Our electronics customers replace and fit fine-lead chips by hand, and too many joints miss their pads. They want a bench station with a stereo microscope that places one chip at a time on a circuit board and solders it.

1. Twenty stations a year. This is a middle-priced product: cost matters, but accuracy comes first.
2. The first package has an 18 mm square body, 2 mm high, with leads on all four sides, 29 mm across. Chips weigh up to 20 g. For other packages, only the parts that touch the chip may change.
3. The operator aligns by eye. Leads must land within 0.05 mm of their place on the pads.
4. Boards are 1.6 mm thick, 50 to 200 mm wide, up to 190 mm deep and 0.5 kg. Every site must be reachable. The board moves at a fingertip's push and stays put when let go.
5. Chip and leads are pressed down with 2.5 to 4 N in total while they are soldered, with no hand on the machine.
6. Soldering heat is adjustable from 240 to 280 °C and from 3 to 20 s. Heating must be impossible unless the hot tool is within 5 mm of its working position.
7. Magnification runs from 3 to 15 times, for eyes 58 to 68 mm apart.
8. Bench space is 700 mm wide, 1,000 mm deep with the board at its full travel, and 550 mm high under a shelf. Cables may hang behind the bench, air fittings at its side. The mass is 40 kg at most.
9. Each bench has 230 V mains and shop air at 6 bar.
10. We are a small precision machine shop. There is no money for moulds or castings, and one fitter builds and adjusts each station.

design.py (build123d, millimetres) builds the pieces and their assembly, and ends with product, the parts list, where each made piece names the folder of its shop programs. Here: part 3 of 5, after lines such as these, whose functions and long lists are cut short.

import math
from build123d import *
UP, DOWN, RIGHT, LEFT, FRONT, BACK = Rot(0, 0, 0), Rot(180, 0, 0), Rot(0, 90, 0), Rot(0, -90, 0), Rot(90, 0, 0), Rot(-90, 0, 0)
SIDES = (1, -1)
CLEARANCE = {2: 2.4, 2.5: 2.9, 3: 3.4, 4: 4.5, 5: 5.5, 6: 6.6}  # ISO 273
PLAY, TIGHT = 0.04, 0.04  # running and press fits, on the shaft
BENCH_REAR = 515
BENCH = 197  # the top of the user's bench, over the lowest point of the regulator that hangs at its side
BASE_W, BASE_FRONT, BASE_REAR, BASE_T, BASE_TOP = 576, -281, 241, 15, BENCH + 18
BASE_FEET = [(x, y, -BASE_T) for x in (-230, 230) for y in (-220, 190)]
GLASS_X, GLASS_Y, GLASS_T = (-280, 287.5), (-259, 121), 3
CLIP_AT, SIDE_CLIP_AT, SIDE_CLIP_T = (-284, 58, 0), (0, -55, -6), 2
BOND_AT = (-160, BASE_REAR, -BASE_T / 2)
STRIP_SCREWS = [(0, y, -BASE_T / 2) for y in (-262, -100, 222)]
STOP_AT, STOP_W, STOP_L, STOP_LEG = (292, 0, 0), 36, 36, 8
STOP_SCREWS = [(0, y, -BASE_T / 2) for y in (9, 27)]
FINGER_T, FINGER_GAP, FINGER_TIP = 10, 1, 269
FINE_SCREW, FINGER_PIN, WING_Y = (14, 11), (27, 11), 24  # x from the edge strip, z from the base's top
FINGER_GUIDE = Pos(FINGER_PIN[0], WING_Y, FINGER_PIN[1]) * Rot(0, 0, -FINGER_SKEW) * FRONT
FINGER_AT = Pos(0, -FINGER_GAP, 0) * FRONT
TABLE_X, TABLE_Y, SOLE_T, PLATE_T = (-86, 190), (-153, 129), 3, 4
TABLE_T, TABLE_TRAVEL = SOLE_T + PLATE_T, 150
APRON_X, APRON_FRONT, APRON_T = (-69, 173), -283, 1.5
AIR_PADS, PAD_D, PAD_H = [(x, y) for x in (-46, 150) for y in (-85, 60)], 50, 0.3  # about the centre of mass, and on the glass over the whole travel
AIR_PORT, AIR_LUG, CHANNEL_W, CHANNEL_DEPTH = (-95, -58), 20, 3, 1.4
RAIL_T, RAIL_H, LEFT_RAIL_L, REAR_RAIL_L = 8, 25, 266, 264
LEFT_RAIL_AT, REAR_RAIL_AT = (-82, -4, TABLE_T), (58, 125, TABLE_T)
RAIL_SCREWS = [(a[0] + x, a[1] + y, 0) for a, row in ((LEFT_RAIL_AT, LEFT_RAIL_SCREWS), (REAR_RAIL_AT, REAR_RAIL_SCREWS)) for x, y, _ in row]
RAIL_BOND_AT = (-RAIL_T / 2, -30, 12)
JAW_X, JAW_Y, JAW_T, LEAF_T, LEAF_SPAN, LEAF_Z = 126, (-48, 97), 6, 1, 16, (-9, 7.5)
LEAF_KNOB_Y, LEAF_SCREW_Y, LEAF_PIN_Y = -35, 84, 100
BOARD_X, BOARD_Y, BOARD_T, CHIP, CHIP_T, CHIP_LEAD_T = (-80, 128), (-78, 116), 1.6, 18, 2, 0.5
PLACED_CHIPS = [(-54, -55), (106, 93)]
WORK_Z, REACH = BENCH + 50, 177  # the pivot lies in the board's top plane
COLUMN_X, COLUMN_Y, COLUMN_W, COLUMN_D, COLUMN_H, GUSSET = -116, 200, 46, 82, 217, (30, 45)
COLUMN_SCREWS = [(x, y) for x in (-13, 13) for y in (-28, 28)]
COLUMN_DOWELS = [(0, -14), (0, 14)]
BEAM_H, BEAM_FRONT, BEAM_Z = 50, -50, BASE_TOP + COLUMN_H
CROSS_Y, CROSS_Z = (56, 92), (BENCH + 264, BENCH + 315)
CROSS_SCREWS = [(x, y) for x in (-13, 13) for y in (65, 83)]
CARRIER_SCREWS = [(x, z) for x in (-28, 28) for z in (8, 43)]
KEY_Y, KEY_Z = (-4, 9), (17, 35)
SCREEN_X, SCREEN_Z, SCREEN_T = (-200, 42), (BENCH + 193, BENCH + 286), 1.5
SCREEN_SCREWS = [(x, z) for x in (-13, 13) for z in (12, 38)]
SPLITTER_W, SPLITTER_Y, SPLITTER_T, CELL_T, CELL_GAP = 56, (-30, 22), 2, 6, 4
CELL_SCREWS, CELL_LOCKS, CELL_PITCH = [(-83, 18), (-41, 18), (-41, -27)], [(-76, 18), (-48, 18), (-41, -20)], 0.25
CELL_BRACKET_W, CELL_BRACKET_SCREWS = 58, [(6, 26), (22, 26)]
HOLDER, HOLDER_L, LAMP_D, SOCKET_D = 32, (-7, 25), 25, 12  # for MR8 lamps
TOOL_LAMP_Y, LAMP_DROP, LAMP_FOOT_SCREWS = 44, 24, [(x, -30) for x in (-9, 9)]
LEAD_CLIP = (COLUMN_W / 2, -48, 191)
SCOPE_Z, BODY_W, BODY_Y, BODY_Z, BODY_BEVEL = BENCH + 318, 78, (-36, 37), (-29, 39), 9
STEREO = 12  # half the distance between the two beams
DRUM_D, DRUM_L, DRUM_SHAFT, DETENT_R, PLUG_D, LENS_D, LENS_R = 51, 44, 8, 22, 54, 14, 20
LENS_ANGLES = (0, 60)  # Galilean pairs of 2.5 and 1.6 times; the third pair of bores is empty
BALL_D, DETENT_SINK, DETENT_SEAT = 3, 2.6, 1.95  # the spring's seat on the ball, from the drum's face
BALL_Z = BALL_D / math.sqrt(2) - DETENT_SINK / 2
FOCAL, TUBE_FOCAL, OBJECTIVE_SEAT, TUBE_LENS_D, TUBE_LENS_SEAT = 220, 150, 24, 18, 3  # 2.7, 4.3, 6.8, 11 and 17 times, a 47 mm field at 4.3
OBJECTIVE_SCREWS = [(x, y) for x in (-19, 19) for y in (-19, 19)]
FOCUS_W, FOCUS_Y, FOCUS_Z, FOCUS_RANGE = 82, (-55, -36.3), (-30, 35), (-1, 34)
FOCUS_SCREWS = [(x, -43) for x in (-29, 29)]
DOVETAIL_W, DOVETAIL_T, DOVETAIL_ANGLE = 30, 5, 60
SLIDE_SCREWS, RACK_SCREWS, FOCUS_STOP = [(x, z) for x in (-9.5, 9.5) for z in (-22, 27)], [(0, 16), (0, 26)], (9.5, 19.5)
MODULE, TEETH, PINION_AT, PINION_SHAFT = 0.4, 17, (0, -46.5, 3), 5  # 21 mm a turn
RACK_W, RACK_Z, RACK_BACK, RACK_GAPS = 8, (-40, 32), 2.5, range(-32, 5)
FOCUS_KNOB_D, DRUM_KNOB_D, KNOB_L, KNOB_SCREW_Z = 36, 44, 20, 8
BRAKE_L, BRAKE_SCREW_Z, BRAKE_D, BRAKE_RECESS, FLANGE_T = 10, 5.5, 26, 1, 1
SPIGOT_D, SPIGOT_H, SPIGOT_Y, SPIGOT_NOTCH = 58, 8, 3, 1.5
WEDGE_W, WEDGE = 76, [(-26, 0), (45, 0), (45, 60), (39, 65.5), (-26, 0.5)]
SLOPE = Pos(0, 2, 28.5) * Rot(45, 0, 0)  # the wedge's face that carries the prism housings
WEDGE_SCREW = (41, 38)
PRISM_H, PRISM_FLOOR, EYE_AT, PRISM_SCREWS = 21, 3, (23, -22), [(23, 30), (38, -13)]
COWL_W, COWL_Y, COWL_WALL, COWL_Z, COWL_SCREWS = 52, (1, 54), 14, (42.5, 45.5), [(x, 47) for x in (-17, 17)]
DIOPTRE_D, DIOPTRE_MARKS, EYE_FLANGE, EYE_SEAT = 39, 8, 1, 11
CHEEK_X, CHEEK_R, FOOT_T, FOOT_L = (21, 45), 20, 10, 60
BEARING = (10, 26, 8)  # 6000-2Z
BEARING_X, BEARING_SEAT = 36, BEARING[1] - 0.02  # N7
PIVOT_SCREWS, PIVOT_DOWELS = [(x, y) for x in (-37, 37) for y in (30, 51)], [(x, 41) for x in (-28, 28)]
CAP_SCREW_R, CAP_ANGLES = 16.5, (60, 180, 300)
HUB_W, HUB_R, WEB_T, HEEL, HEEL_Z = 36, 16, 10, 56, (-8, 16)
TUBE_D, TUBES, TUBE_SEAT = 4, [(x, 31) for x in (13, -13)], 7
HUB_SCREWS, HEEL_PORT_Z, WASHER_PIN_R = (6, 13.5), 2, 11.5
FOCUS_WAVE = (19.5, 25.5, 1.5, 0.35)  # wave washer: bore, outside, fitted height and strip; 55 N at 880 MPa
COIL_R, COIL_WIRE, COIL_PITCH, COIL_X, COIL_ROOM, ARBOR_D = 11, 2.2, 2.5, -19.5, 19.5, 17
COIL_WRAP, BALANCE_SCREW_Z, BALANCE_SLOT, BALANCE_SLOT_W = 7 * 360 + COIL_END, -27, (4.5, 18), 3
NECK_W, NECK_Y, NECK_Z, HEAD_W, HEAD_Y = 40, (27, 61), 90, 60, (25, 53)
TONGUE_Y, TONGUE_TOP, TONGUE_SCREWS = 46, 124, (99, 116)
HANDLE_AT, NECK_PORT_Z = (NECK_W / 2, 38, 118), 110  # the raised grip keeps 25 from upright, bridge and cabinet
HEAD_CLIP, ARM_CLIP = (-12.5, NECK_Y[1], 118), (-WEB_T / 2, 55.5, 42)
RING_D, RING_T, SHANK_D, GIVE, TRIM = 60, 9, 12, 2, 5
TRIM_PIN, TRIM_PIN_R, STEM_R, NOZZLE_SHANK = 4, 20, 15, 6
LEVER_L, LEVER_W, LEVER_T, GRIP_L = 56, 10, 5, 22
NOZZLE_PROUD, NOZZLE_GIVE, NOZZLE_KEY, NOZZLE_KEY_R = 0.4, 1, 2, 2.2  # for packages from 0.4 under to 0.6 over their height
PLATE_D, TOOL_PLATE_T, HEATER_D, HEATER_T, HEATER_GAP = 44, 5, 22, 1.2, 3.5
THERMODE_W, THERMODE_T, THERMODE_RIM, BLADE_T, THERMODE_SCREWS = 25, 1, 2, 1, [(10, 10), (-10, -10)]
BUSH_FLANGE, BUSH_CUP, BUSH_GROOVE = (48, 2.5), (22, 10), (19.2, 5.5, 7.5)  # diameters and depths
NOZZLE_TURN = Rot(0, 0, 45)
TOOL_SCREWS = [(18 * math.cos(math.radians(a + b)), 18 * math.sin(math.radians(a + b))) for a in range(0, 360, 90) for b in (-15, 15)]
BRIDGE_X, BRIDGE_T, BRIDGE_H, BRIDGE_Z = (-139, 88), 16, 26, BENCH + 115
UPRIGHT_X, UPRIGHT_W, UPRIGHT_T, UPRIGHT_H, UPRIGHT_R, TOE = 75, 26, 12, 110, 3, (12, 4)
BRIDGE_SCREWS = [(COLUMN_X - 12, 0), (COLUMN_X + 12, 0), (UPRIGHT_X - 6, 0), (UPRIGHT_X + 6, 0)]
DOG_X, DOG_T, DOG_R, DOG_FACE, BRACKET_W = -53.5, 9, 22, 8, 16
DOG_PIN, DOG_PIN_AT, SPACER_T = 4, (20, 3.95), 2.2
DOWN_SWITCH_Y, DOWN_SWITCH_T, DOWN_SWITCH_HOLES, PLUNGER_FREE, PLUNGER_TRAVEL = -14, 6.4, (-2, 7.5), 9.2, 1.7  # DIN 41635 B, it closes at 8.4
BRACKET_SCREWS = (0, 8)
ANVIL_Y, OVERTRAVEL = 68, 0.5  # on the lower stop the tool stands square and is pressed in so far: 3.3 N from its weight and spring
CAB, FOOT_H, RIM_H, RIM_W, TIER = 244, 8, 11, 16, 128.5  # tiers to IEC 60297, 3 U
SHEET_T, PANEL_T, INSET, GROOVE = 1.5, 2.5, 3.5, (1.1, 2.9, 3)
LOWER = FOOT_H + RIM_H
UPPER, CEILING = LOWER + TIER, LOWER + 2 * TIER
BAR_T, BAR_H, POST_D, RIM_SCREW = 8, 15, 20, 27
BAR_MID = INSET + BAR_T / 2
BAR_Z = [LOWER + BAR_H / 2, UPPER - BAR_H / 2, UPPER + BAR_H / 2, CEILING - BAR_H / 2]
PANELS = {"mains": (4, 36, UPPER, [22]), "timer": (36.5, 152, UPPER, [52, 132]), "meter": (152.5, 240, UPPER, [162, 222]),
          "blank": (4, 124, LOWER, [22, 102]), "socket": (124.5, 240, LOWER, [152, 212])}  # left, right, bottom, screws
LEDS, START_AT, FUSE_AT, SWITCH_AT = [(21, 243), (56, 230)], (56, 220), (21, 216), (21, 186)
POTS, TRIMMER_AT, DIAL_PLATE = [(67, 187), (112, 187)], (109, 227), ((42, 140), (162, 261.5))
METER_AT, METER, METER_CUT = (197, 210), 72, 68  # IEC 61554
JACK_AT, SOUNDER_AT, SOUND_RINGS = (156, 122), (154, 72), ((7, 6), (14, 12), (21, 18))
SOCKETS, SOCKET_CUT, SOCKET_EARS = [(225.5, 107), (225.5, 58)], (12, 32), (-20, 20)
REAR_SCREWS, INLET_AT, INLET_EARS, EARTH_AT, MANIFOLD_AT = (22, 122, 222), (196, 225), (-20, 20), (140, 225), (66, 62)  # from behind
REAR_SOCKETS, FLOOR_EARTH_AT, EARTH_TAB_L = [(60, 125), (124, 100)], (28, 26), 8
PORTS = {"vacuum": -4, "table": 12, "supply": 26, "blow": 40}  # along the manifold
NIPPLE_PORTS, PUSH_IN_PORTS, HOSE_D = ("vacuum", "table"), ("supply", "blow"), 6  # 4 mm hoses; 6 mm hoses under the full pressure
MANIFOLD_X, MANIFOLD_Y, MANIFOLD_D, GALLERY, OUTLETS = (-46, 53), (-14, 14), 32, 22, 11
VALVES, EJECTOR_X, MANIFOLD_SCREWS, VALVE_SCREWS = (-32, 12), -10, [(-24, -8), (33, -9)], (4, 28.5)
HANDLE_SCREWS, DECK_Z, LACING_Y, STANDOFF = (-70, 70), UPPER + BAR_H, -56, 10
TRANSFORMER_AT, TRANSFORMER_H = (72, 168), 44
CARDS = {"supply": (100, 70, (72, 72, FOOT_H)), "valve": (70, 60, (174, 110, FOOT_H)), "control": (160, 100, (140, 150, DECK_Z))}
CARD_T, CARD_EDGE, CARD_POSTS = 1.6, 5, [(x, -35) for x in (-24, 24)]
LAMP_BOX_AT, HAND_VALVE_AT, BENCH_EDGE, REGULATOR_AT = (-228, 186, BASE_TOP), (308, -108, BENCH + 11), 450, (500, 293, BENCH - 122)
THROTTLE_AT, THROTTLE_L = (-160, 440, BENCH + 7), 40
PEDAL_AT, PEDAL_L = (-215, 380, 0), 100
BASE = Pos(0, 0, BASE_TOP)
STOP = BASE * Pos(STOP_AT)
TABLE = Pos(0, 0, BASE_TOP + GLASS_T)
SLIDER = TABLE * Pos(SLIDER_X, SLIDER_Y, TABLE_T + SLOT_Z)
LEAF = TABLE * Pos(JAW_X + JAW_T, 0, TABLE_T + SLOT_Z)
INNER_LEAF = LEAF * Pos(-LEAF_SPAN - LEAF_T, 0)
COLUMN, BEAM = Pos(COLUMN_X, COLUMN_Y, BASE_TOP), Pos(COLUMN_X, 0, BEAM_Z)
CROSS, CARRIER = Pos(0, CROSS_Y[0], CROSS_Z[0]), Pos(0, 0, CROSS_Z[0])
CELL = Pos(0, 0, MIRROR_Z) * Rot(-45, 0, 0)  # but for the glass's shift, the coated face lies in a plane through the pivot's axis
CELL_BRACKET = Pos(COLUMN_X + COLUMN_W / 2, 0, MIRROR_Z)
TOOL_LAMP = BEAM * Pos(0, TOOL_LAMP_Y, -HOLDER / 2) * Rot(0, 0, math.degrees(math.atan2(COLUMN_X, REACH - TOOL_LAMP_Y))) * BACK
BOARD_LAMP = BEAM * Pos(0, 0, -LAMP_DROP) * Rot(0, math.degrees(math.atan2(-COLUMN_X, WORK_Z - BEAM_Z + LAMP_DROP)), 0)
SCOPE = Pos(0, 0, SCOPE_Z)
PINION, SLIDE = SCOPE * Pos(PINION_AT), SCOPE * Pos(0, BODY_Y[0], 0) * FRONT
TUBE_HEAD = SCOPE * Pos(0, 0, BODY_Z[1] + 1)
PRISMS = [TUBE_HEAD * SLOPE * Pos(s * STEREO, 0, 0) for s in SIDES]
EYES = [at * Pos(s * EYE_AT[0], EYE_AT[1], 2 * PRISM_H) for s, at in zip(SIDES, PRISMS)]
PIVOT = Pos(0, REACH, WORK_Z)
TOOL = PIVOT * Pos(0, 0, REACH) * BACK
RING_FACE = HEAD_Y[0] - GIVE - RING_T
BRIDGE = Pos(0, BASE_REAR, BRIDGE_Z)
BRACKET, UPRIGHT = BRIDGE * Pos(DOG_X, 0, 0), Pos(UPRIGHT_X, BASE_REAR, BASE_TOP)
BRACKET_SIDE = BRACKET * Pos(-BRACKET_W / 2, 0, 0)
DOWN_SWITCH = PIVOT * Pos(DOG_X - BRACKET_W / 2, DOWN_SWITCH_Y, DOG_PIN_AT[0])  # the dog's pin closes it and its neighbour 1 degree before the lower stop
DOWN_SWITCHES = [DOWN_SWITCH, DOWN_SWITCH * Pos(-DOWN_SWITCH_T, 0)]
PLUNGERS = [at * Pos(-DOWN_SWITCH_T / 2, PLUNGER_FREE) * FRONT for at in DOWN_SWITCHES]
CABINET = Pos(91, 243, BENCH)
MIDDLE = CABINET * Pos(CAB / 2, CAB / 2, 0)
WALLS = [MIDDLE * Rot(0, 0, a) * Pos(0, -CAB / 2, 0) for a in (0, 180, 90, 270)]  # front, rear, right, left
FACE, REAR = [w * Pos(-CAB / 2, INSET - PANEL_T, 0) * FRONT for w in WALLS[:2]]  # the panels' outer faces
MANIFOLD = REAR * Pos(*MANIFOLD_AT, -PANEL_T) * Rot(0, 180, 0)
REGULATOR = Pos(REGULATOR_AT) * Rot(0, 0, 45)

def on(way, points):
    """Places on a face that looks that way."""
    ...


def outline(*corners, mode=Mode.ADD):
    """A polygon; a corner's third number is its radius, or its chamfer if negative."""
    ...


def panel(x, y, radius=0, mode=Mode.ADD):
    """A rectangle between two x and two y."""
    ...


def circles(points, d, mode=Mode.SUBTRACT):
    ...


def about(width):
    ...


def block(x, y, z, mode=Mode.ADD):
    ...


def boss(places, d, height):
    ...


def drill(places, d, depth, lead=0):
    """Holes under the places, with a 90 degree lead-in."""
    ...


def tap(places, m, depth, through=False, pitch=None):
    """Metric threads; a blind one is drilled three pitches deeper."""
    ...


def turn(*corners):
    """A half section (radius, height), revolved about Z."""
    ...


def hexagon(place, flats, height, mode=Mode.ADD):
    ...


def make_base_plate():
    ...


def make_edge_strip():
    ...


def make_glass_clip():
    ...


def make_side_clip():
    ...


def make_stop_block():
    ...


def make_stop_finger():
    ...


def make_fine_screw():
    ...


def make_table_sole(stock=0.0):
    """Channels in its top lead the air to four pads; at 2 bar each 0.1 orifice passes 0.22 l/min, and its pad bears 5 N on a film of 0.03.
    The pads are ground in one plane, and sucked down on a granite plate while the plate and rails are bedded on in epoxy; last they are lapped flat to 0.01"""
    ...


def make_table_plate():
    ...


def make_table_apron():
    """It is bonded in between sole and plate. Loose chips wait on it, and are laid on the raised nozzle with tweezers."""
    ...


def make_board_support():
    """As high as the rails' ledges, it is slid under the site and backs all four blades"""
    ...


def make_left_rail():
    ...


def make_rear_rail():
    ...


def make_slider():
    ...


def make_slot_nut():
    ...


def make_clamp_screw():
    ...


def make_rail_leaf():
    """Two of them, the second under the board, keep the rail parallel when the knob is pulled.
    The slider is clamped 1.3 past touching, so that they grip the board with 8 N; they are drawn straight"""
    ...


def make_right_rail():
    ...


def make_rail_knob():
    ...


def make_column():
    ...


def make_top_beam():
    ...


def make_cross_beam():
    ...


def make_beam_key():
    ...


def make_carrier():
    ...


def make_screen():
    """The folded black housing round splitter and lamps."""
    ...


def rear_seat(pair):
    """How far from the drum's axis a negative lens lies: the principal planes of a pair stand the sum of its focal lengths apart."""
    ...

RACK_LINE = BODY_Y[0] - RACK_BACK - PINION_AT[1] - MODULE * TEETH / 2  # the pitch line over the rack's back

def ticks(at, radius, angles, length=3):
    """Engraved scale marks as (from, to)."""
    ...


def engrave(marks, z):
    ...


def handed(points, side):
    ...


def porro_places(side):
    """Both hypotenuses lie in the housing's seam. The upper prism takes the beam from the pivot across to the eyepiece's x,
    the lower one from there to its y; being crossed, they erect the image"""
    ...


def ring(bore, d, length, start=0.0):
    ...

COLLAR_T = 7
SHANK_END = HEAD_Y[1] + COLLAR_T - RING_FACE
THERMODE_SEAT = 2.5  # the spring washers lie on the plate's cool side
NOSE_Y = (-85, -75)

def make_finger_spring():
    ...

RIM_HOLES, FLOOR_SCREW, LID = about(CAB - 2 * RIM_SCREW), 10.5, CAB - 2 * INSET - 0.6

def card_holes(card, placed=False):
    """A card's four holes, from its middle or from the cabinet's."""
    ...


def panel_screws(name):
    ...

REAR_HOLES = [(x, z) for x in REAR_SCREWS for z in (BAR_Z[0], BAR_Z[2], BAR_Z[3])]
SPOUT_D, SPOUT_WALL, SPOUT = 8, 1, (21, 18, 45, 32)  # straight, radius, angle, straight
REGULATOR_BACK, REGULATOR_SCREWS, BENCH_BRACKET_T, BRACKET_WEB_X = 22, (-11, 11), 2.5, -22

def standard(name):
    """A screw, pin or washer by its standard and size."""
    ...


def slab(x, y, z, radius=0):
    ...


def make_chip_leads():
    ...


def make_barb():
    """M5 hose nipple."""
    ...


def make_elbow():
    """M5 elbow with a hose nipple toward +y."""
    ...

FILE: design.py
def cable_clip(d):
    """A nylon P-clip; the cable runs along y, beside the screw."""
    with BuildPart() as p:
        with BuildSketch(Plane.XZ):
            panel((-4, 5.5 + d / 2), (0, 2))
            circles([(5.5 + d / 2, 1 + d / 2)], d + 2, Mode.ADD)
            circles([(5.5 + d / 2, 1 + d / 2)], d)
        extrude(amount=4, both=True)
        drill([DOWN], CLEARANCE[3], 2)
    return p.part


CLIP_D, CLIPS_X = {"Large clip": 6, "Small clip": 4}, CAB - 40


def stick_on_clip(d):
    """The cable runs along y."""
    with BuildPart() as p:
        with BuildSketch(Plane.XZ):
            panel(about(12), (0, 1.2))
            circles([(0, 1 + d / 2)], d + 1.8, Mode.ADD)
            circles([(0, 1 + d / 2)], d)
        extrude(amount=5, both=True)
    return p.part


def make_wing_screw():
    with BuildPart() as p:
        turn((0, -8), (2, -8, -0.5), (2, 0), (4.5, 0), (4.5, 4), (0, 4))
        with BuildSketch(Plane.XY.offset(3)):
            RectangleRounded(24, 12, 3)
        extrude(amount=6)
    return p.part


def make_thumb_screw():
    with BuildPart() as p:
        turn((0, -8), (1.5, -8, -0.4), (1.5, 0), (3, 0), (3, 3), (5, 3, -0.5), (5, 10, -1), (0, 10))
        block(about(10), about(0.8), (8.8, 10), Mode.SUBTRACT)
    return p.part


def make_down_switch():
    """From its mounting face, on the line of its holes and level with its plunger."""
    with BuildPart() as p:
        with BuildSketch(Plane.YZ):
            panel((-2.9, 7.3), [sum(DOWN_SWITCH_HOLES) / 2 + z for z in about(20)], 0.5)
            circles([(0, z) for z in DOWN_SWITCH_HOLES], CLEARANCE[2])
        extrude(amount=-DOWN_SWITCH_T)
        drill(on(BACK, [(-DOWN_SWITCH_T / 2, PLUNGER_FREE)]), 3.1, 5 + PLUNGER_TRAVEL)
    return p.part


def make_switch_plunger():
    with BuildPart() as p:
        turn((0, 0), (1.5, 0, 0.4), (1.5, 5), (0, 5))
    return p.part


def make_nozzle_screw():
    """ISO 4028 M3 x 10, from its dog point."""
    with BuildPart() as p:
        turn((0, 0), (NOZZLE_KEY / 2, 0), (NOZZLE_KEY / 2, 1.5), (1.5, 2), (1.5, 10), (0, 10))
        hexagon(Pos(0, 0, 10), 1.5, -2, Mode.SUBTRACT)
    return p.part


def make_trim_grip():
    """From the lever's tip."""
    with BuildPart() as p:
        with BuildSketch(Plane.XY.offset(1.5)):
            RectangleRounded(LEVER_T + 3, LEVER_W + 3, 2)
        extrude(amount=-GRIP_L - 1.5)
        block(about(LEVER_T - 0.2), about(LEVER_W - 0.2), (-GRIP_L, 0), Mode.SUBTRACT)
    return p.part


def make_lamp_box():
    with BuildPart() as p:
        with BuildSketch(Plane.XY.offset(3)):
            RectangleRounded(86, 98, 5)
        extrude(amount=26)
        boss(on(UP, [(x, y) for x in (-32, 32) for y in (-38, 38)]), 12, 3)
        with Locations(Pos(6, -49, 14) * FRONT):
            Cone(7, 4.5, 28, align=(Align.CENTER, Align.CENTER, Align.MIN))
    return p.part


def make_lamp_box_cover():
    with BuildPart() as p:
        with BuildSketch(Plane.XY.offset(29)):
            RectangleRounded(92, 104, 5)
        extrude(amount=43)
        fillet(p.edges().group_by(Axis.Z)[-1], 2)
    return p.part


def make_lamp_box_knob():
    with BuildPart() as p:
        turn((0, 0), (13, 0), (13, 3), (9, 4), (8, 11, 1), (0, 11))
    return p.part


def make_lamp_box_toggle():
    with BuildPart() as p:
        turn((0, 0), (9, 0), (9, 2), (3, 4), (2, 7), (2.8, 16, 1.5), (0, 16))
    return p.part


def make_hand_valve():
    """A needle valve with compression nuts, 8 mm for the spout and 6 mm with a support sleeve for the hose; its axis is y."""
    with BuildPart() as p:
        with BuildSketch(Plane.XZ.offset(10)):
            RectangleRounded(22, 22, 3)
        extrude(amount=-40)
        turn((0, -11), (12, -11), (12, 12), (8, 14), (8, 18), (11, 18), (11, 22), (6, 22), (6, 26), (10, 26, -0.8), (10, 47, -1),
             (6.5, 47), (6.5, 44), (2.8, 44), (2.8, 46.5, 1), (0, 46.5))
        block(about(6), about(0.8), (45.5, 47), Mode.SUBTRACT)
        with BuildSketch(Plane.XY.offset(33)):
            with PolarLocations(10.2, 24):
                Circle(0.7)
        extrude(amount=14, mode=Mode.SUBTRACT)
        drill([Rot(0, 0, -42) * Pos(16, 0, 7) * RIGHT], 3.5, 7)
        for end, bore in ((Pos(0, -10, 0) * FRONT, SPOUT_D), (Pos(0, 30, 0) * BACK, HOSE_D)):
            boss([end], 15, 27)
            hexagon(end * Pos(0, 0, 4), 19, 20)
            drill([end * Pos(0, 0, 27)], bore, 8)
            drill([end * Pos(0, 0, 27)], 4, 48)
    return p.part


def make_table_throttle():
    """Its needle drops the pressure to the 2 bar that lift the table 0.03; backward it vents freely, so that the table settles without drifting"""
    end = THROTTLE_L / 2
    with BuildPart() as p:
        turn((2, -end), (5, -end, -0.6), (5, -9), (7, -9, -0.6), (7, 9, -0.6), (5, 9), (5, end, -0.6), (2, end), (2, 8), (1.25, 8), (1.25, -8), (2, -8))
    return p.part


REGULATOR_END = 62


def make_regulator():
    """The shop's 8 mm air hose is clipped on the tail at the left, which points into the open room under the bench; the outlet is a push-in fitting."""
    with BuildPart() as p:
        turn((0, -75), (14, -75, 3), (14, -58), (24, -48, 6), (28, -24), (28, -19), (21, -19), (21, 14, 6), (10, 20), (10, 26), (0, 26))
        hexagon(Pos(0, 0, 19), 21, 6)
        block(about(34), (0, REGULATOR_BACK), about(24))
        for way, d in ((LEFT, 9), (RIGHT, 12)):
            boss([way], 24, 32)
            boss([way * Pos(0, 0, 29)], 27, 4)
            hexagon(way * Pos(0, 0, 34), 24, 7)
            boss([way], 14, 48)
            boss([way], d, REGULATOR_END)
        tap(on(BACK, [(x, REGULATOR_BACK, 0) for x in REGULATOR_SCREWS]), 4, 10, True)
        tap(on(UP, [(0, 0, 26)]), 10, 10, True)
        drill(on(UP, [(0, 0, 26)]), 3, 26)
        drill(on(RIGHT, [(REGULATOR_END, 0, 0)]), 4.5, 2 * REGULATOR_END)
        drill(on(RIGHT, [(REGULATOR_END, 0, 0)]), HOSE_D, 15)
    return p.part


GAUGE_Z = 60


def make_gauge():
    with BuildPart() as p:
        turn((0, -16), (27, -16, 2), (27, 10, 1), (23, 10), (23, 6), (0, 6))
        boss(on(FRONT, [(0, -20, 0)]), 12, GAUGE_Z - 46)
        boss(on(FRONT, [(0, 26 - GAUGE_Z, 0)]), 10, 8)  # M10 x 1
    return p.part


def make_gauge_dial():
    with BuildPart() as p:
        boss([UP], 46, 1)
        boss([UP], 1.5, 2.5)
        engrave(ticks((0, 0), 17, range(-45, 226, 27), 4), 1)
    return p.part


def pointer(length, hub, tail=0):
    with BuildPart() as p:
        with BuildSketch():
            outline((0, -1.2), (length, -0.5), (length, 0.5), (0, 1.2))
            if tail:
                outline((0, 1), (-tail, 2.2, 1), (-tail, -2.2, 1), (0, -1))
            Circle(hub)
            Circle(0.75, mode=Mode.SUBTRACT)
        extrude(amount=1)
    return p.part


METER_HUB, METER_ZERO = (16, -11), (27, -21)


def make_meter():
    with BuildPart() as p:
        with BuildSketch():
            RectangleRounded(METER, METER + 4, 2)
        extrude(amount=5)
        block(about(METER - 7), about(METER - 3), (3, 5), Mode.SUBTRACT)
        block(about(METER_CUT - 0.4), about(METER_CUT - 0.4), (-36, 0))
        boss(on(UP, [METER_HUB]), 1.5, 4.5)
        drill(on(UP, [(*METER_ZERO, 3)]), 5, 2)
        engrave(ticks(METER_HUB, 34, range(90, 181, 15), 4), 3)
    return p.part


def make_zero_screw():
    with BuildPart() as p:
        turn((0, 0), (2.5, 0), (2.5, 4, 0.6), (0, 4))
        block(about(5), about(0.8), (3, 4), Mode.SUBTRACT)
    return p.part


def make_meter_clamp():
    with BuildPart() as p:
        block(about(METER + 2), about(METER + 2), (-6, 0))
        block(about(METER_CUT - 0.4), about(METER_CUT - 0.4), (-6, 0), Mode.SUBTRACT)
    return p.part


def make_potentiometer():
    """From the panel's back: an M10 x 0.75 bush and a 6 mm shaft."""
    with BuildPart() as p:
        turn((0, -12), (11.5, -12, 1), (11.5, 0), (5, 0), (5, 7), (3, 7), (3, 18, -0.5), (0, 18))
    return p.part


def make_panel_knob():
    with BuildPart() as p:
        turn((8, 0), (9.5, 0), (8.5, 17, 1.5), (0, 17), (0, 14), (3, 14), (3, 3.5), (8, 3.5))
    return p.part


def make_panel_nut():
    with BuildPart() as p:
        hexagon(UP, 13, 2)
        drill([DOWN], 10, 2)
    return p.part


def make_trimmer():
    with BuildPart() as p:
        turn((0, -10), (6.5, -10), (6.5, 0), (3.5, 0), (3.5, 5), (0, 5))
        block(about(5), about(0.8), (4, 5), Mode.SUBTRACT)
    return p.part


def make_start_button():
    """From the panel's back: an M5 x 0.5 bush."""
    with BuildPart() as p:
        turn((0, -12), (4, -12), (4, 0), (2.5, 0), (2.5, 6), (1.6, 6), (1.6, 9, 0.6), (0, 9))
    return p.part


SWITCH_BODY, BOOT_T, BOOT_L, BOOT_NECK = (16, 24, 18), 0.8, 16, 9


def make_fuse_boot():
    """It covers the lugs and reaches over the wires' sleeve"""
    return ring(BOOT_NECK, BOOT_NECK + 2 * BOOT_T, 18 + BOOT_L, -30 - BOOT_L)


def make_switch_boot():
    """Likewise"""
    width, height, depth = SWITCH_BODY
    with BuildPart() as p:
        block(about(width + 2 * BOOT_T), about(height + 2 * BOOT_T), (-depth - BOOT_L - BOOT_T, -2))
        block(about(width), about(height), (-depth - BOOT_L, 0), Mode.SUBTRACT)
        drill(on(UP, [(0, 0, -depth - BOOT_L)]), BOOT_NECK + 1, BOOT_T)
    return p.part


def make_fuse_holder():
    with BuildPart() as p:
        turn((0, -30), (4.5, -30), (4.5, -10), (5, -10), (5, 0), (7.5, 0), (7.5, 3), (6, 3), (6, 12, 1), (0, 12))
    return p.part


def make_mains_switch():
    width, height, depth = SWITCH_BODY
    with BuildPart() as p:
        block(about(width), about(height), (-depth, 0))
        boss([UP], 10, 6)
        with BuildSketch(Plane.YZ):
            outline((-2, 5), (2, 5), (0, 21, 1), (-4, 21, 1))
        extrude(amount=2.5, both=True)
    return p.part


def make_jack():
    with BuildPart() as p:
        turn((0, -26), (8, -26), (8, 0), (5, 0), (5, 5), (3.2, 5), (3.2, -22), (0, -22))
    return p.part


def make_sounder():
    with BuildPart() as p:
        turn((0, -14), (25, -14, 2), (25, 0), (23, 0), (23, -3), (0, -3))
    return p.part


def make_socket():
    with BuildPart() as p:
        block(about(15), about(46), (0, 1.5))
        block(about(SOCKET_CUT[0] - 0.4), about(SOCKET_CUT[1] - 0.4), (-12, 8))
        drill(on(DOWN, [(0, y) for y in SOCKET_EARS]), CLEARANCE[2.5], 1.5)
    return p.part


HOOD_L = 58


def make_hood():
    with BuildPart() as p:
        with BuildSketch(Plane.YZ):
            outline((-23.5, 0), (23.5, 0), (23.5, 26, 3), (15, HOOD_L, 3), (-20, HOOD_L, 3), (-23.5, 26, 3))
        extrude(amount=9.5, both=True)
        chamfer(p.edges().group_by(Axis.X)[0] + p.edges().group_by(Axis.X)[-1], 1)
        block(about(SOCKET_CUT[0] - 0.4 - TIGHT), about(SOCKET_CUT[1] - 0.4), (0, 7), Mode.SUBTRACT)
        drill(on(DOWN, [(0, y) for y in SOCKET_EARS]), 5.6, 3)
        drill(on(RIGHT, [(9.5, y, z) for y, z in ((-16, 6), (16, 6), (-13, 26), (13, 26), (8, 51), (-13, 51))]), 3.5, 2)
        with BuildSketch(Plane.XY.offset(HOOD_L)):
            with Locations((0, -3)):
                SlotOverall(24, 12, rotation=90)
        extrude(amount=1.5)
        drill(on(UP, [(0, y, HOOD_L + 1.5) for y in (-11, 5)]), 3.5, 1)
    return p.part


def make_hood_gland():
    with BuildPart() as p:
        turn((0, 0), (9, 0), (9, 6, 2), (5, 9), (0, 9))
    return p.part


def make_inlet():
    with BuildPart() as p:
        with BuildSketch():
            RectangleRounded(50, 23, 6)
            circles([(x, 0) for x in INLET_EARS], CLEARANCE[3])
        extrude(amount=3)
        with BuildSketch():
            RectangleRounded(27.4, 19.4, 2)
        extrude(amount=-18)
        block(about(24), about(16), (-13, 3), Mode.SUBTRACT)
        for x, y in ((-7, -2), (0, 2), (7, -2)):
            block((x - 1, x + 1), (y - 2, y + 2), (-13, 0))
    return p.part


def make_earth_tab():
    with BuildPart() as p:
        boss([UP], 6, 1)
        block(about(4.8), about(0.8), (1, EARTH_TAB_L))  # DIN 46244
    return p.part


def make_foot_switch():
    """The left pedal floats the table while it is pressed; the right one latches the vacuum on and off"""
    with BuildPart() as p:
        block(about(190), about(PEDAL_L), (0, 6))
        block(about(40), (10, PEDAL_L / 2), (0, 24))
        with BuildSketch(Plane.YZ.offset(25), Plane.YZ.offset(-90)):
            outline((-46, 6), (46, 6), (46, 32, 6), (-46, 20, 6))
        extrude(amount=65)
    return p.part


def make_rear_socket():
    """An M8 socket to IEC 61076-2-104, with an M10 x 0.75 bush."""
    with BuildPart() as p:
        turn((0, -12), (5, -12, -0.5), (5, 0), (7, 0), (7, 3, -0.5), (4, 3), (4, -4), (0, -4))
    return p.part


def make_transformer():
    with BuildPart() as p:
        turn((0, 0), (47, 0), (47, TRANSFORMER_H, 6), (0, TRANSFORMER_H))
        tap([DOWN], 5, 12, True)
    return p.part


def manifold_unit(width, height):
    """A valve or ejector on its flange; z is up from the manifold."""
    with BuildPart() as p:
        block(about(width), (-MANIFOLD_D, -0.5), (0, 11))
        with BuildSketch():
            panel(about(width), (-25, -7.5), 2)
        extrude(amount=height)
        drill(on(DOWN, [(0, -y) for y in VALVE_SCREWS]), 3.2, 11)
    return p.part


def make_strap():
    with BuildPart() as p:
        with BuildSketch(Plane.XZ):
            end = HANDLE_SCREWS[1] + 9
            outline((-end, 0), (-58, 0, 20), (-30, 4, 60), (30, 4, 60), (58, 0, 20), (end, 0), (end, 3), (58, 3, 20), (30, 7, 60), (-30, 7, 60), (-58, 3, 20), (-end, 3))
        extrude(amount=11, both=True)
        drill(on(DOWN, [(x, 0) for x in HANDLE_SCREWS]), CLEARANCE[4], 3)
    return p.part


# Where the copies go

FINGER = STOP * FINGER_AT
WING = STOP * Pos(FINGER_PIN[0], WING_Y, FINGER_PIN[1] + 11)
BONDS = [BASE * Pos(BOND_AT) * BACK, TABLE * Pos(LEFT_RAIL_AT) * Pos(RAIL_BOND_AT) * LEFT]
OBJECTIVE = SCOPE * Pos(0, 0, BODY_Z[0]) * DOWN
DETENT = SCOPE * Pos(DRUM_L / 2, 0, DETENT_R) * RIGHT
RING = TOOL * Pos(0, 0, RING_FACE)
NOZZLE = RING * NOZZLE_TURN
SUPPORT, SIDE_CLIP = TABLE * Pos(0, 0, TABLE_T), STOP * Pos(0, SIDE_CLIP_AT[1])
SHAFT_TAIL = PIVOT * Pos(DOG_X - DOG_T / 2, 0) * LEFT
HEATER = RING * Pos(0, 0, -TOOL_PLATE_T - HEATER_GAP)
GAUGE = REGULATOR * Pos(0, 0, GAUGE_Z) * Rot(0, 0, -45) * FRONT
BEHIND = FACE * Pos(0, 0, -PANEL_T)
LAMP_BOX, HAND_VALVE = Pos(LAMP_BOX_AT), Pos(HAND_VALVE_AT)
CARD_AT = {name: CABINET * Pos(at) * Pos(0, 0, STANDOFF) for name, (_, _, at) in CARDS.items()}
CABLE_CLIPS = [PIVOT * Pos(HEAD_CLIP) * BACK * Rot(0, 0, 180), PIVOT * Pos(ARM_CLIP) * LEFT * Rot(0, 0, 90)]
LAMP_CLIP = COLUMN * Pos(LEAD_CLIP) * RIGHT * Rot(0, 0, -20)
GLAND = FACE * Pos(SOCKETS[0]) * Pos(0, -3, HOOD_L + 3)
TOP_Z, COVER_IN = CEILING + RIM_H, GROOVE[1] - 0.15

def both_ends(at, x):
    """The right and the left end of a shaft along x, their flats on the same side."""
    return [at * Pos(x, 0, 0) * RIGHT, at * Pos(-x, 0, 0) * LEFT * Rot(0, 0, 180)]


def on_manifold(x):
    return MANIFOLD * Pos(x, MANIFOLD_Y[1]) * BACK


FOCUS_KNOB, BRAKE = both_ends(PINION, FOCUS_W / 2 + FLANGE_T)
BRAKE_KNOB = BRAKE * Pos(0, 0, FOCUS_WAVE[2] - BRAKE_RECESS)
PLACES = {
    "Air orifice": TABLE * on(UP, AIR_PADS),
    "Rail leaf": [LEAF, INNER_LEAF],
    "Placed chip": on(UP, [(*at, WORK_Z) for at in PLACED_CHIPS]),
    "Cell spring": CELL * on(UP, [(*at, -3) for at in CELL_SCREWS]),
    "Cell screw": CELL * on(DOWN, [(*at, -CELL_T) for at in CELL_SCREWS]),
    "Lamp holder": [BOARD_LAMP, TOOL_LAMP],
    "Lamp": [BOARD_LAMP, TOOL_LAMP],
    **{f"{pair} {end} lens": [SCOPE * RIGHT * Rot(0, 0, a + turned) * Pos(seat, 0, s * STEREO) * RIGHT for s in SIDES]
       for pair, a in zip(("Drum", "Weak"), LENS_ANGLES) for end, turned, seat in (("front", 0, LENS_R), ("rear", 180, rear_seat(pair)))},
    "Tube lens": SCOPE * on(UP, [(s * STEREO, 0, BODY_Z[1] - SPIGOT_H - TUBE_LENS_SEAT) for s in SIDES]),
    "Pinion bush": both_ends(PINION, FOCUS_W / 2),
    "Drum knob": both_ends(SCOPE, BODY_W / 2 + 1),
    "Drum dial": both_ends(SCOPE, BODY_W / 2 + KNOB_L),
    "Prism pivot": PRISMS,
    "Porro prism": [at * Pos(0, 0, PRISM_H) * porro_places(s)["upper"] for s, at in zip(SIDES, PRISMS)],
    "Lower Porro prism": [at * Pos(0, 0, PRISM_H) * porro_places(s)["lower"] for s, at in zip(SIDES, PRISMS)],
    "Eyepiece tube": EYES,
    "Dioptre ring": [at * Pos(0, 0, EYE_SEAT) for at in EYES],
    "Eyepiece": [at * Pos(0, 0, EYE_SEAT) for at in EYES],
    "Eye lens": [at * Pos(0, 0, EYE_SEAT + 20) for at in EYES],
    "Eye cup": [at * Pos(0, 0, EYE_SEAT + 18) for at in EYES],
    "Bearing inner": both_ends(PIVOT, BEARING_X),
    "Bearing outer": both_ends(PIVOT, BEARING_X),
    "Bearing spacer": both_ends(PIVOT, BEARING_X + BEARING[2]) + [PIVOT * Pos(DOG_X + DOG_T / 2, 0) * RIGHT],
    "Stay tube": PIVOT * on(UP, [(*at, HEEL_Z[1] - TUBE_SEAT) for at in TUBES]),
    "Tube ferrule": PIVOT * on(UP, [(*at, HEEL_Z[1]) for at in TUBES]),
    "Hose elbow": [TABLE * Pos(*AIR_PORT, TABLE_T) * Rot(0, 0, 30), PIVOT * Pos(TUBES[0][0], HEEL, HEEL_PORT_Z) * BACK * Rot(0, 0, -85)],
    "Head nipple": [PIVOT * Pos(TUBES[0][0], NECK_Y[1], NECK_PORT_Z) * BACK, RING * Pos(0, 0, SHANK_END)],
    "Cable clip": CABLE_CLIPS,
    "Down switch": DOWN_SWITCHES,
    "Switch plunger": PLUNGERS,
    "Rim": [w * Pos(0, 0, FOOT_H) for w in WALLS] + [w * Pos(0, 0, TOP_Z) * Rot(0, 180, 0) for w in WALLS],
    "Post": [w * Pos(x, INSET + BAR_T, LOWER) for w in WALLS[:2] for x in about(CAB - 2 * BAR_MID)],
    "Tapped strip": [WALLS[0] * Pos(0, BAR_MID, z) for z in BAR_Z] + [WALLS[1] * Pos(0, BAR_MID, BAR_Z[k]) for k in (0, 2, 3)],
    "Side cover": [w * Pos(0, COVER_IN, UPPER) * FRONT for w in WALLS[2:]],
    "Thumb screw": FACE * on(UP, [at for name in PANELS for at in panel_screws(name)]),
    "Potentiometer": BEHIND * on(UP, POTS),
    "Panel knob": FACE * on(UP, [(*at, SHEET_T + 1.5) for at in POTS]),
    "Panel nut": FACE * on(UP, [(*at, SHEET_T) for at in POTS] + [SWITCH_AT, JACK_AT]) + BEHIND * on(DOWN, [FUSE_AT])
                 + REAR * on(DOWN, [(*at, -PANEL_T) for at in REAR_SOCKETS]),
    "Socket": FACE * on(UP, SOCKETS),
    "Hood": FACE * on(UP, [(*at, 1.5) for at in SOCKETS]),
    "Large clip": [REAR * Pos(CLIPS_X, 140) * Rot(0, 0, 90), Pos(293, BENCH_REAR, BENCH - 20) * BACK],
    "Small clip": [REAR * Pos(CLIPS_X, z) * Rot(0, 0, 90) for z in (38, 160, 180)] + [BRACKET_SIDE * Pos(-16, BRIDGE_T / 2, BRIDGE_H / 2) * Rot(0, 0, 90)],
    "Earth washer": [REAR * Pos(*EARTH_AT, -PANEL_T) * DOWN, CABINET * Pos(*FLOOR_EARTH_AT, FOOT_H + SHEET_T)],
    "Earth tab": [CABINET * Pos(CAB - COVER_IN, 190, 240) * LEFT, CABINET * Pos(COVER_IN, 100, 240) * RIGHT,
                  CABINET * Pos(130, 165, TOP_Z - SHEET_T) * DOWN, BEHIND * Pos(LEDS[0][0], 254) * DOWN, REAR * Pos(CLIPS_X, 70)],
    "Card post": CARD_AT["control"] * on(UP, [(*at, SHEET_T - STANDOFF) for at in CARD_POSTS]),
    "Solenoid valve": [on_manifold(x) for x in VALVES],
    "Port nipple": MANIFOLD * on(DOWN, [(PORTS[name], 0) for name in NIPPLE_PORTS]),
    "Port fitting": MANIFOLD * on(DOWN, [(PORTS[name], 0) for name in PUSH_IN_PORTS]),
}
PLACES["Lens cell"] = PLACES["Drum rear lens"] + PLACES["Weak rear lens"]

STANDARD = {
    "Base foot": ("FOOT 20x3", BASE * on(UP, BASE_FEET)),
    "Glass clip screw": ("ISO7380 M3x10", [BASE * Pos(CLIP_AT) * Pos(0, 0, 5)]),
    "Side clip screw": ("ISO7380 M3x5", [STOP * Pos(SIDE_CLIP_AT) * Pos(SIDE_CLIP_T, 0) * RIGHT]),
    "Bond screw": ("ISO7045 M3x8", [at * Pos(0, 0, 0.8) for at in BONDS]),
    "Strip screw": ("ISO10642 M4x12", STOP * Pos(-0.1, 0, 0) * on(RIGHT, STRIP_SCREWS)),
    "Stop block screw": ("ISO4762 M4x20", STOP * Pos(STOP_LEG, 0, 0) * on(RIGHT, STOP_SCREWS)),
    "Finger pin": ("ISO2338 6x40", [STOP * FINGER_GUIDE * Pos(0, 0, WING_Y + FINGER_GAP + FINGER_T - 0.2) * DOWN]),
    "Rail screw": ("ISO10642 M3x12", TABLE * Pos(0, 0, PAD_H + 0.1) * on(DOWN, RAIL_SCREWS)),
    "Leaf screw": ("ISO7380 M5x8", [LEAF * Pos(LEAF_T, LEAF_SCREW_Y) * RIGHT, INNER_LEAF * Pos(0, LEAF_SCREW_Y) * LEFT]),
    "Inner leaf screw": ("ISO7380 M4x8", [INNER_LEAF * Pos(0, LEAF_KNOB_Y) * LEFT]),
    "Leaf pin": ("ISO2338 3x18", [INNER_LEAF * Pos(0, LEAF_PIN_Y) * RIGHT]),
    "Tommy pin": ("ISO2338 2.5x18", [SLIDER * Pos(0, -9.5, 0) * Rot(0, -30, 0) * Pos(0, 0, -9)]),
    "Column screw": ("ISO4762 M6x20", COLUMN * on(DOWN, [(*at, 7 - BASE_T) for at in COLUMN_SCREWS])),
    "Column dowel": ("ISO2338 5x16", COLUMN * on(UP, [(*at, -8) for at in COLUMN_DOWELS])),
    "Beam dowel": ("ISO2338 5x16", COLUMN * on(UP, [(*at, COLUMN_H - 8) for at in COLUMN_DOWELS])),
    "Beam screw": ("ISO4762 M5x40", COLUMN * on(UP, [(*at, COLUMN_H + BEAM_H - 20) for at in COLUMN_SCREWS])),
    "Cross beam screw": ("ISO4762 M6x30", on(UP, [(COLUMN_X + x, y, CROSS_Z[1] - 12) for x, y in CROSS_SCREWS])),
    "Key screw": ("ISO4762 M4x16", [CROSS * Pos(0, KEY_Y[0] + 5, sum(KEY_Z) / 2) * FRONT]),
    "Carrier screw": ("ISO4762 M5x30", CARRIER * on(BACK, [(x, CROSS_Y[1] - 14, z) for x, z in CARRIER_SCREWS])),
    "Screen screw": ("ISO7380 M4x10", BEAM * on(FRONT, [(x, BEAM_FRONT - SCREEN_T, z) for x, z in SCREEN_SCREWS])),
    "Cell bracket screw": ("ISO4762 M4x35", CELL_BRACKET * on(RIGHT, [(27, *at) for at in CELL_BRACKET_SCREWS])),
    "Cell lock screw": ("ISO4026 M3x10", CELL * on(DOWN, [(*at, -CELL_T) for at in CELL_LOCKS])),
    "Lamp set screw": ("ISO4026 M4x8", [at * Pos(SOCKET_D / 2 + 8, 0) * RIGHT for at in PLACES["Lamp"]]),
    "Board lamp screw": ("ISO7380 M4x10", [BOARD_LAMP * Pos(0, -HOLDER / 2 - 2) * FRONT]),
    "Lamp bracket screw": ("ISO7380 M4x10", BEAM * on(DOWN, [(*at, -2) for at in LAMP_FOOT_SCREWS])),
    "Tool lamp screw": ("ISO4762 M4x35", [BEAM * Pos(0, TOOL_LAMP_Y, BEAM_H - 22)]),
    "Lead clip screw": ("ISO7380 M3x8", [LAMP_CLIP * Pos(0, 0, 2)]),
    "Focus block screw": ("ISO4762 M4x20", CARRIER * on(DOWN, [(*at, 12) for at in FOCUS_SCREWS])),
    "Slide screw": ("ISO10642 M3x10", SLIDE * on(UP, [(*at, DOVETAIL_T - 0.1) for at in SLIDE_SCREWS])),
    "Rack screw": ("ISO10642 M3x12", SLIDE * on(UP, [(*at, RACK_BACK + RACK_LINE + MODULE - 0.1) for at in RACK_SCREWS])),
    "Focus stop pin": ("ISO2338 3x16", [SCOPE * Pos(FOCUS_STOP[0], FOCUS_Y[0] + 16, FOCUS_STOP[1]) * FRONT]),
    "Focus knob screw": ("ISO4026 M4x12", [at * Pos(0.5 - (PINION_SHAFT - PLAY) / 2 - 12, 0, z) * LEFT for at, z in ((FOCUS_KNOB, KNOB_SCREW_Z), (BRAKE_KNOB, BRAKE_SCREW_Z))]),
    "Drum knob screw": ("ISO4026 M4x16", [at * Pos(0.6 - (DRUM_SHAFT - PLAY) / 2 - 16, 0, KNOB_SCREW_Z) * LEFT for at in PLACES["Drum knob"]]),
    "Detent ball": (f"BALL {BALL_D}", [DETENT * Pos(0, 0, BALL_Z)]),
    "Detent screw": ("ISO4026 M4x4", [DETENT * Pos(0, 0, (BODY_W - DRUM_L) / 2 - 0.05)]),
    "Plug set screw": ("ISO4026 M4x8", [SCOPE * Pos(-31, (PLUG_D - PLAY) / 2 + 8) * BACK]),
    "Head set screw": ("ISO4026 M3x6", [SCOPE * Pos(0, SPIGOT_Y + SPIGOT_D / 2 - SPIGOT_NOTCH + 6, BODY_Z[1] - SPIGOT_H / 2) * BACK]),
    "Objective screw": ("ISO10642 M3x8", OBJECTIVE * on(UP, [(*at, 2.9) for at in OBJECTIVE_SCREWS])),
    "Wedge screw": ("ISO4026 M3x6", both_ends(TUBE_HEAD * Pos(0, *WEDGE_SCREW), WEDGE_W / 2 - 0.1)),
    "Prism O-ring": ("ORING 14x1.5", [at * Pos(0, 0, PRISM_FLOOR + 0.6) for at in PRISMS]),
    "Upper prism screw": ("ISO4762 M2.5x20", [at * Pos(*handed(PRISM_SCREWS, s)[0], 2 * PRISM_H - 6) for s, at in zip(SIDES, PRISMS)]),
    "Lower prism screw": ("ISO4762 M2.5x20", [at * Pos(*handed(PRISM_SCREWS, s)[1], 6) * DOWN for s, at in zip(SIDES, PRISMS)]),
    "Cowl screw": ("ISO4762 M3x45", TUBE_HEAD * SLOPE * on(UP, [(*at, COWL_Z[1] - 5.5) for at in COWL_SCREWS])),
    "Pivot screw": ("ISO4762 M6x20", BASE * on(UP, [(x, REACH + y, FOOT_T - 3) for x, y in PIVOT_SCREWS])),
    "Pivot dowel": ("ISO2338 5x16", BASE * on(UP, [(x, REACH + y, -8) for x, y in PIVOT_DOWELS])),
    "Preload nut": ("ISO4035 M10x0.75", [PIVOT * RIGHT * Pos(0, 0, BEARING_X + BEARING[2] + SPACER_T)]),
    "Shaft end screw": ("ISO7380 M4x8", [SHAFT_TAIL * Pos(0, 0, 1)]),
    "Balance screw": ("ISO4026 M5x20", [PIVOT * Pos(COIL_X, COIL_R + COIL_WIRE / 2 + 20, BALANCE_SCREW_Z) * BACK]),
    "Dog pin": (f"ISO2338 {DOG_PIN}x24", [PIVOT * Pos(DOG_X + DOG_T / 2 - 1, *DOG_PIN_AT) * LEFT]),
    "Down switch screw": ("ISO7045 M2x16", DOWN_SWITCH * on(LEFT, [(-2 * DOWN_SWITCH_T, 0, z) for z in DOWN_SWITCH_HOLES])),
    "Washer pin": ("ISO2338 2x8", PIVOT * on(RIGHT, [(HUB_W / 2 - 5.3, WASHER_PIN_R, 0)])),
    "Cap screw": ("ISO4762 M2.5x8", [PIVOT * RIGHT * Rot(0, 0, a) * Pos(CAP_SCREW_R, 0, CHEEK_X[1] + 3) for a in CAP_ANGLES]),
    "Hub screw": ("ISO4026 M5x10", PIVOT * on(FRONT, [(x, 0.7 - BEARING[0] / 2 - 10) for x in HUB_SCREWS])),
    "Dog screw": ("ISO4026 M5x6", PIVOT * on(FRONT, [(DOG_X, 0.7 - BEARING[0] / 2 - 6)])),
    "Heel plug": ("ISO4026 M4x4", PIVOT * on(DOWN, [(*TUBES[0], HEEL_Z[0])])),
    "Anvil pin": ("ISO2338 6x6", PIVOT * on(BACK, [(0, ANVIL_Y - 6, BRIDGE_Z - WORK_Z)])),
    "Head screw": ("ISO4762 M4x20", PIVOT * on(BACK, [(0, NECK_Y[1] - 5, z) for z in TONGUE_SCREWS])),
    "Cable clip screw": ("ISO7380 M3x8", [at * Pos(0, 0, 2) for at in CABLE_CLIPS]),
    "Trim O-ring": (f"ORING {BUSH_GROOVE[0]}x1.5", [TOOL * Pos(0, 0, HEAD_Y[0] + sum(BUSH_GROOVE[1:]) / 2)]),
    "Trim pin": ("ISO2338 4x16", [RING * Pos(0, -TRIM_PIN_R, 2)]),
    "Collar screw": ("ISO4026 M3x5", [RING * Pos(0, -SHANK_D / 2 - 5, SHANK_END - COLLAR_T / 2) * FRONT]),
    "Tool plate screw": ("ISO7045 M2x10", RING * on(DOWN, [(*at, -TOOL_PLATE_T) for at in TOOL_SCREWS])),
    "Thermode washer": ("DIN137 M2", RING * on(UP, [(*at, -THERMODE_SEAT) for at in THERMODE_SCREWS])),
    "Thermode screw": ("ISO7045 M2x8", RING * on(UP, [(*at, 0.5 - THERMODE_SEAT) for at in THERMODE_SCREWS])),
    "Bridge screw": ("ISO4762 M4x16", BRIDGE * on(BACK, [(x, BRIDGE_T - 6, z) for x, z in BRIDGE_SCREWS])),
    "Upright screw": ("ISO4762 M4x16", [UPRIGHT * Pos(0, -UPRIGHT_T / 2, 7 - BASE_T) * DOWN]),
    "Toe screw": ("ISO7380 M4x12", [UPRIGHT * Pos(6, -UPRIGHT_T - TOE[0] / 2, TOE[1])]),
    "Stop bracket screw": ("ISO4762 M3x20", BRACKET * on(BACK, [(0, BRIDGE_T - 4, z) for z in BRACKET_SCREWS])),
    "Stop screw": ("ISO4026 M5x16", [Pos(0, REACH + ANVIL_Y + 16, BRIDGE_Z) * BACK, PIVOT * Pos(DOG_X, -DOG_FACE - 16, DOG_R) * FRONT]),
    "Lock nut": ("ISO4035 M5", [BRIDGE * Pos(0, BRIDGE_T) * BACK, BRACKET * Pos(0, NOSE_Y[0], WORK_Z + DOG_R - BRIDGE_Z) * FRONT]),
    "Frame screw": ("ISO10642 M3x16", [at * Pos(x, 0.1 - BAR_T / 2) * FRONT for at in PLACES["Tapped strip"] for x in about(CAB - 2 * BAR_MID)]),
    "Rim screw": ("ISO4762 M3x12", [at * Pos(x, BAR_MID, SHEET_T + 3.5) * DOWN for at in PLACES["Rim"] for x in RIM_HOLES]),
    "Floor screw": ("ISO7380 M3x8", [w * Pos(0, FLOOR_SCREW, FOOT_H) * DOWN for w in WALLS]),
    "Cabinet foot": ("FOOT 20x8", MIDDLE * on(UP, [(x, y, FOOT_H) for x in (-76, 76) for y in (-104, 104)])),
    "Deck screw": ("ISO7045 M3x8", MIDDLE * on(UP, [(x, y, DECK_Z + SHEET_T) for x in RIM_HOLES for y in about(CAB - 2 * BAR_MID)])),
    "Standoff": ("STANDOFF M3x10", [CARD_AT[name] * Pos(*at, -STANDOFF) for name in CARDS for at in card_holes(name)]),
    "Card screw": ("ISO7045 M3x6", [CARD_AT[name] * Pos(*at, CARD_T) for name in CARDS for at in card_holes(name)]),
    "Transformer screw": ("ISO7380 M5x12", [CABINET * Pos(*TRANSFORMER_AT, FOOT_H) * DOWN]),
    "Handle screw": ("ISO7380 M4x16", MIDDLE * on(UP, [(x, 0, TOP_Z + 3) for x in HANDLE_SCREWS])),
    "LED": ("LED 3", BEHIND * on(UP, [(*at, -1) for at in LEDS])),
    "Socket screw": ("ISO7045 M2.5x4", [at * Pos(0, y, 1.5) for at in PLACES["Socket"] for y in SOCKET_EARS]),
    "Rear screw": ("ISO7045 M3x8", REAR * on(UP, REAR_HOLES)),
    "Inlet screw": ("ISO7045 M3x10", REAR * on(UP, [(INLET_AT[0] + x, INLET_AT[1], 3) for x in INLET_EARS])),
    "Inlet nut": ("ISO4032 M3", REAR * on(DOWN, [(INLET_AT[0] + x, INLET_AT[1], -PANEL_T) for x in INLET_EARS])),
    "Handle bar screw": ("ISO7380 M3x10", MIDDLE * on(DOWN, [(x, 0, CEILING - 4) for x in about(CAB - 2 * FLOOR_SCREW)])),
    "Earth stud": ("ISO4762 M4x12", [at * Pos(0, 0, -t) * DOWN for at, t in zip(PLACES["Earth washer"], (PANEL_T, SHEET_T))]),
    "Earth nut": ("ISO4032 M4", [at * Pos(0, 0, z) for at in PLACES["Earth washer"] for z in (0.5, 4.5)]),
    "Manifold screw": ("ISO7380 M4x10", MANIFOLD * on(DOWN, [(*at, -PANEL_T) for at in MANIFOLD_SCREWS])),
    "Gallery plug": ("ISO4026 M6x6", [MANIFOLD * Pos(x, 0, GALLERY) * way for x, way in zip(MANIFOLD_X, (LEFT, RIGHT))]),
    "Cross plug": ("ISO4026 M4x4", [MANIFOLD * Pos(MANIFOLD_X[0], 0, OUTLETS) * LEFT]),
    "Valve screw": ("ISO4762 M3x16", [on_manifold(x) * Pos(0, -y, 11) for x in (*VALVES, EJECTOR_X) for y in VALVE_SCREWS]),
    "Regulator screw": ("ISO7380 M4x10", REGULATOR * on(BACK, [(x, REGULATOR_BACK + BENCH_BRACKET_T) for x in REGULATOR_SCREWS])),
}
PLACES |= {name: places for name, (_, places) in STANDARD.items()}


def copies(name, piece=None):
    piece = standard(STANDARD[name][0]) if piece is None else piece
    return [place * piece for place in PLACES[name]]


if __name__ == "__main__":
    barb = make_barb()
    assembly = Compound(children=[
        BASE * make_base_plate(),  # Base plate-1
        BASE * slab(GLASS_X, GLASS_Y, (0, GLASS_T), 1),  # Glide plate-1
        BASE * Pos(CLIP_AT) * make_glass_clip(),  # Glass clip-1
        STOP * make_edge_strip(),  # Edge strip-1
        SIDE_CLIP * make_side_clip(),  # Side clip-1
        STOP * make_stop_block(),  # Stop block-1
        FINGER * make_stop_finger(),  # Stop finger-1
        FINGER * Pos(*FINE_SCREW, FINGER_T) * make_fine_screw(),  # Fine screw-1
        FINGER * Pos(FINE_SCREW) * DOWN * make_finger_spring(),  # Finger spring-1
        WING * make_wing_screw(),  # Wing screw-1
        TABLE * make_table_sole(),  # Table sole-1
        TABLE * Pos(0, 0, SOLE_T) * make_table_plate(),  # Table plate-1
        TABLE * Pos(0, 0, SOLE_T - APRON_T) * make_table_apron(),  # Table apron-1
        SUPPORT * make_board_support(),  # Board support-1
        *copies("Air orifice", ring(0.1, 3.03, 1.4, 0.2)),  # Air orifice
        *copies("Hose elbow", make_elbow()),  # Hose elbow
        TABLE * Pos(LEFT_RAIL_AT) * make_left_rail(),  # Left rail-1
        TABLE * Pos(REAR_RAIL_AT) * make_rear_rail(),  # Rear rail-1
        SLIDER * make_slider(),  # Slider-1
        SLIDER * Pos(0, RAIL_T - 0.2) * FRONT * make_slot_nut(),  # Slot nut-1
        SLIDER * Pos(0, -6) * FRONT * Rot(0, 0, 120) * make_clamp_screw(),  # Clamp screw-1
        *copies("Rail leaf", make_rail_leaf()),  # Rail leaf
        LEAF * make_right_rail(),  # Right rail-1
        LEAF * Pos(LEAF_T, LEAF_KNOB_Y) * RIGHT * make_rail_knob(),  # Rail knob-1
        Pos(0, 0, WORK_Z) * slab(BOARD_X, BOARD_Y, (-BOARD_T, 0)),  # Work board-1
        Pos(0, 0, WORK_Z) * slab(about(CHIP), about(CHIP), (CHIP_LEAD_T, CHIP_T), 0.5),  # Chip-1
        Pos(0, 0, WORK_Z) * make_chip_leads(),  # Chip leads-1
        *copies("Placed chip", slab(about(20), about(20), (0, CHIP_T), 0.5)),  # Placed chip
        COLUMN * make_column(),  # Column-1
        BEAM * make_top_beam(),  # Top beam-1
        CROSS * make_cross_beam(),  # Cross beam-1
        CROSS * make_beam_key(),  # Beam key-1
        CARRIER * make_carrier(),  # Carrier-1
        Pos(0, 0, SCREEN_Z[0]) * make_screen(),  # Screen-1
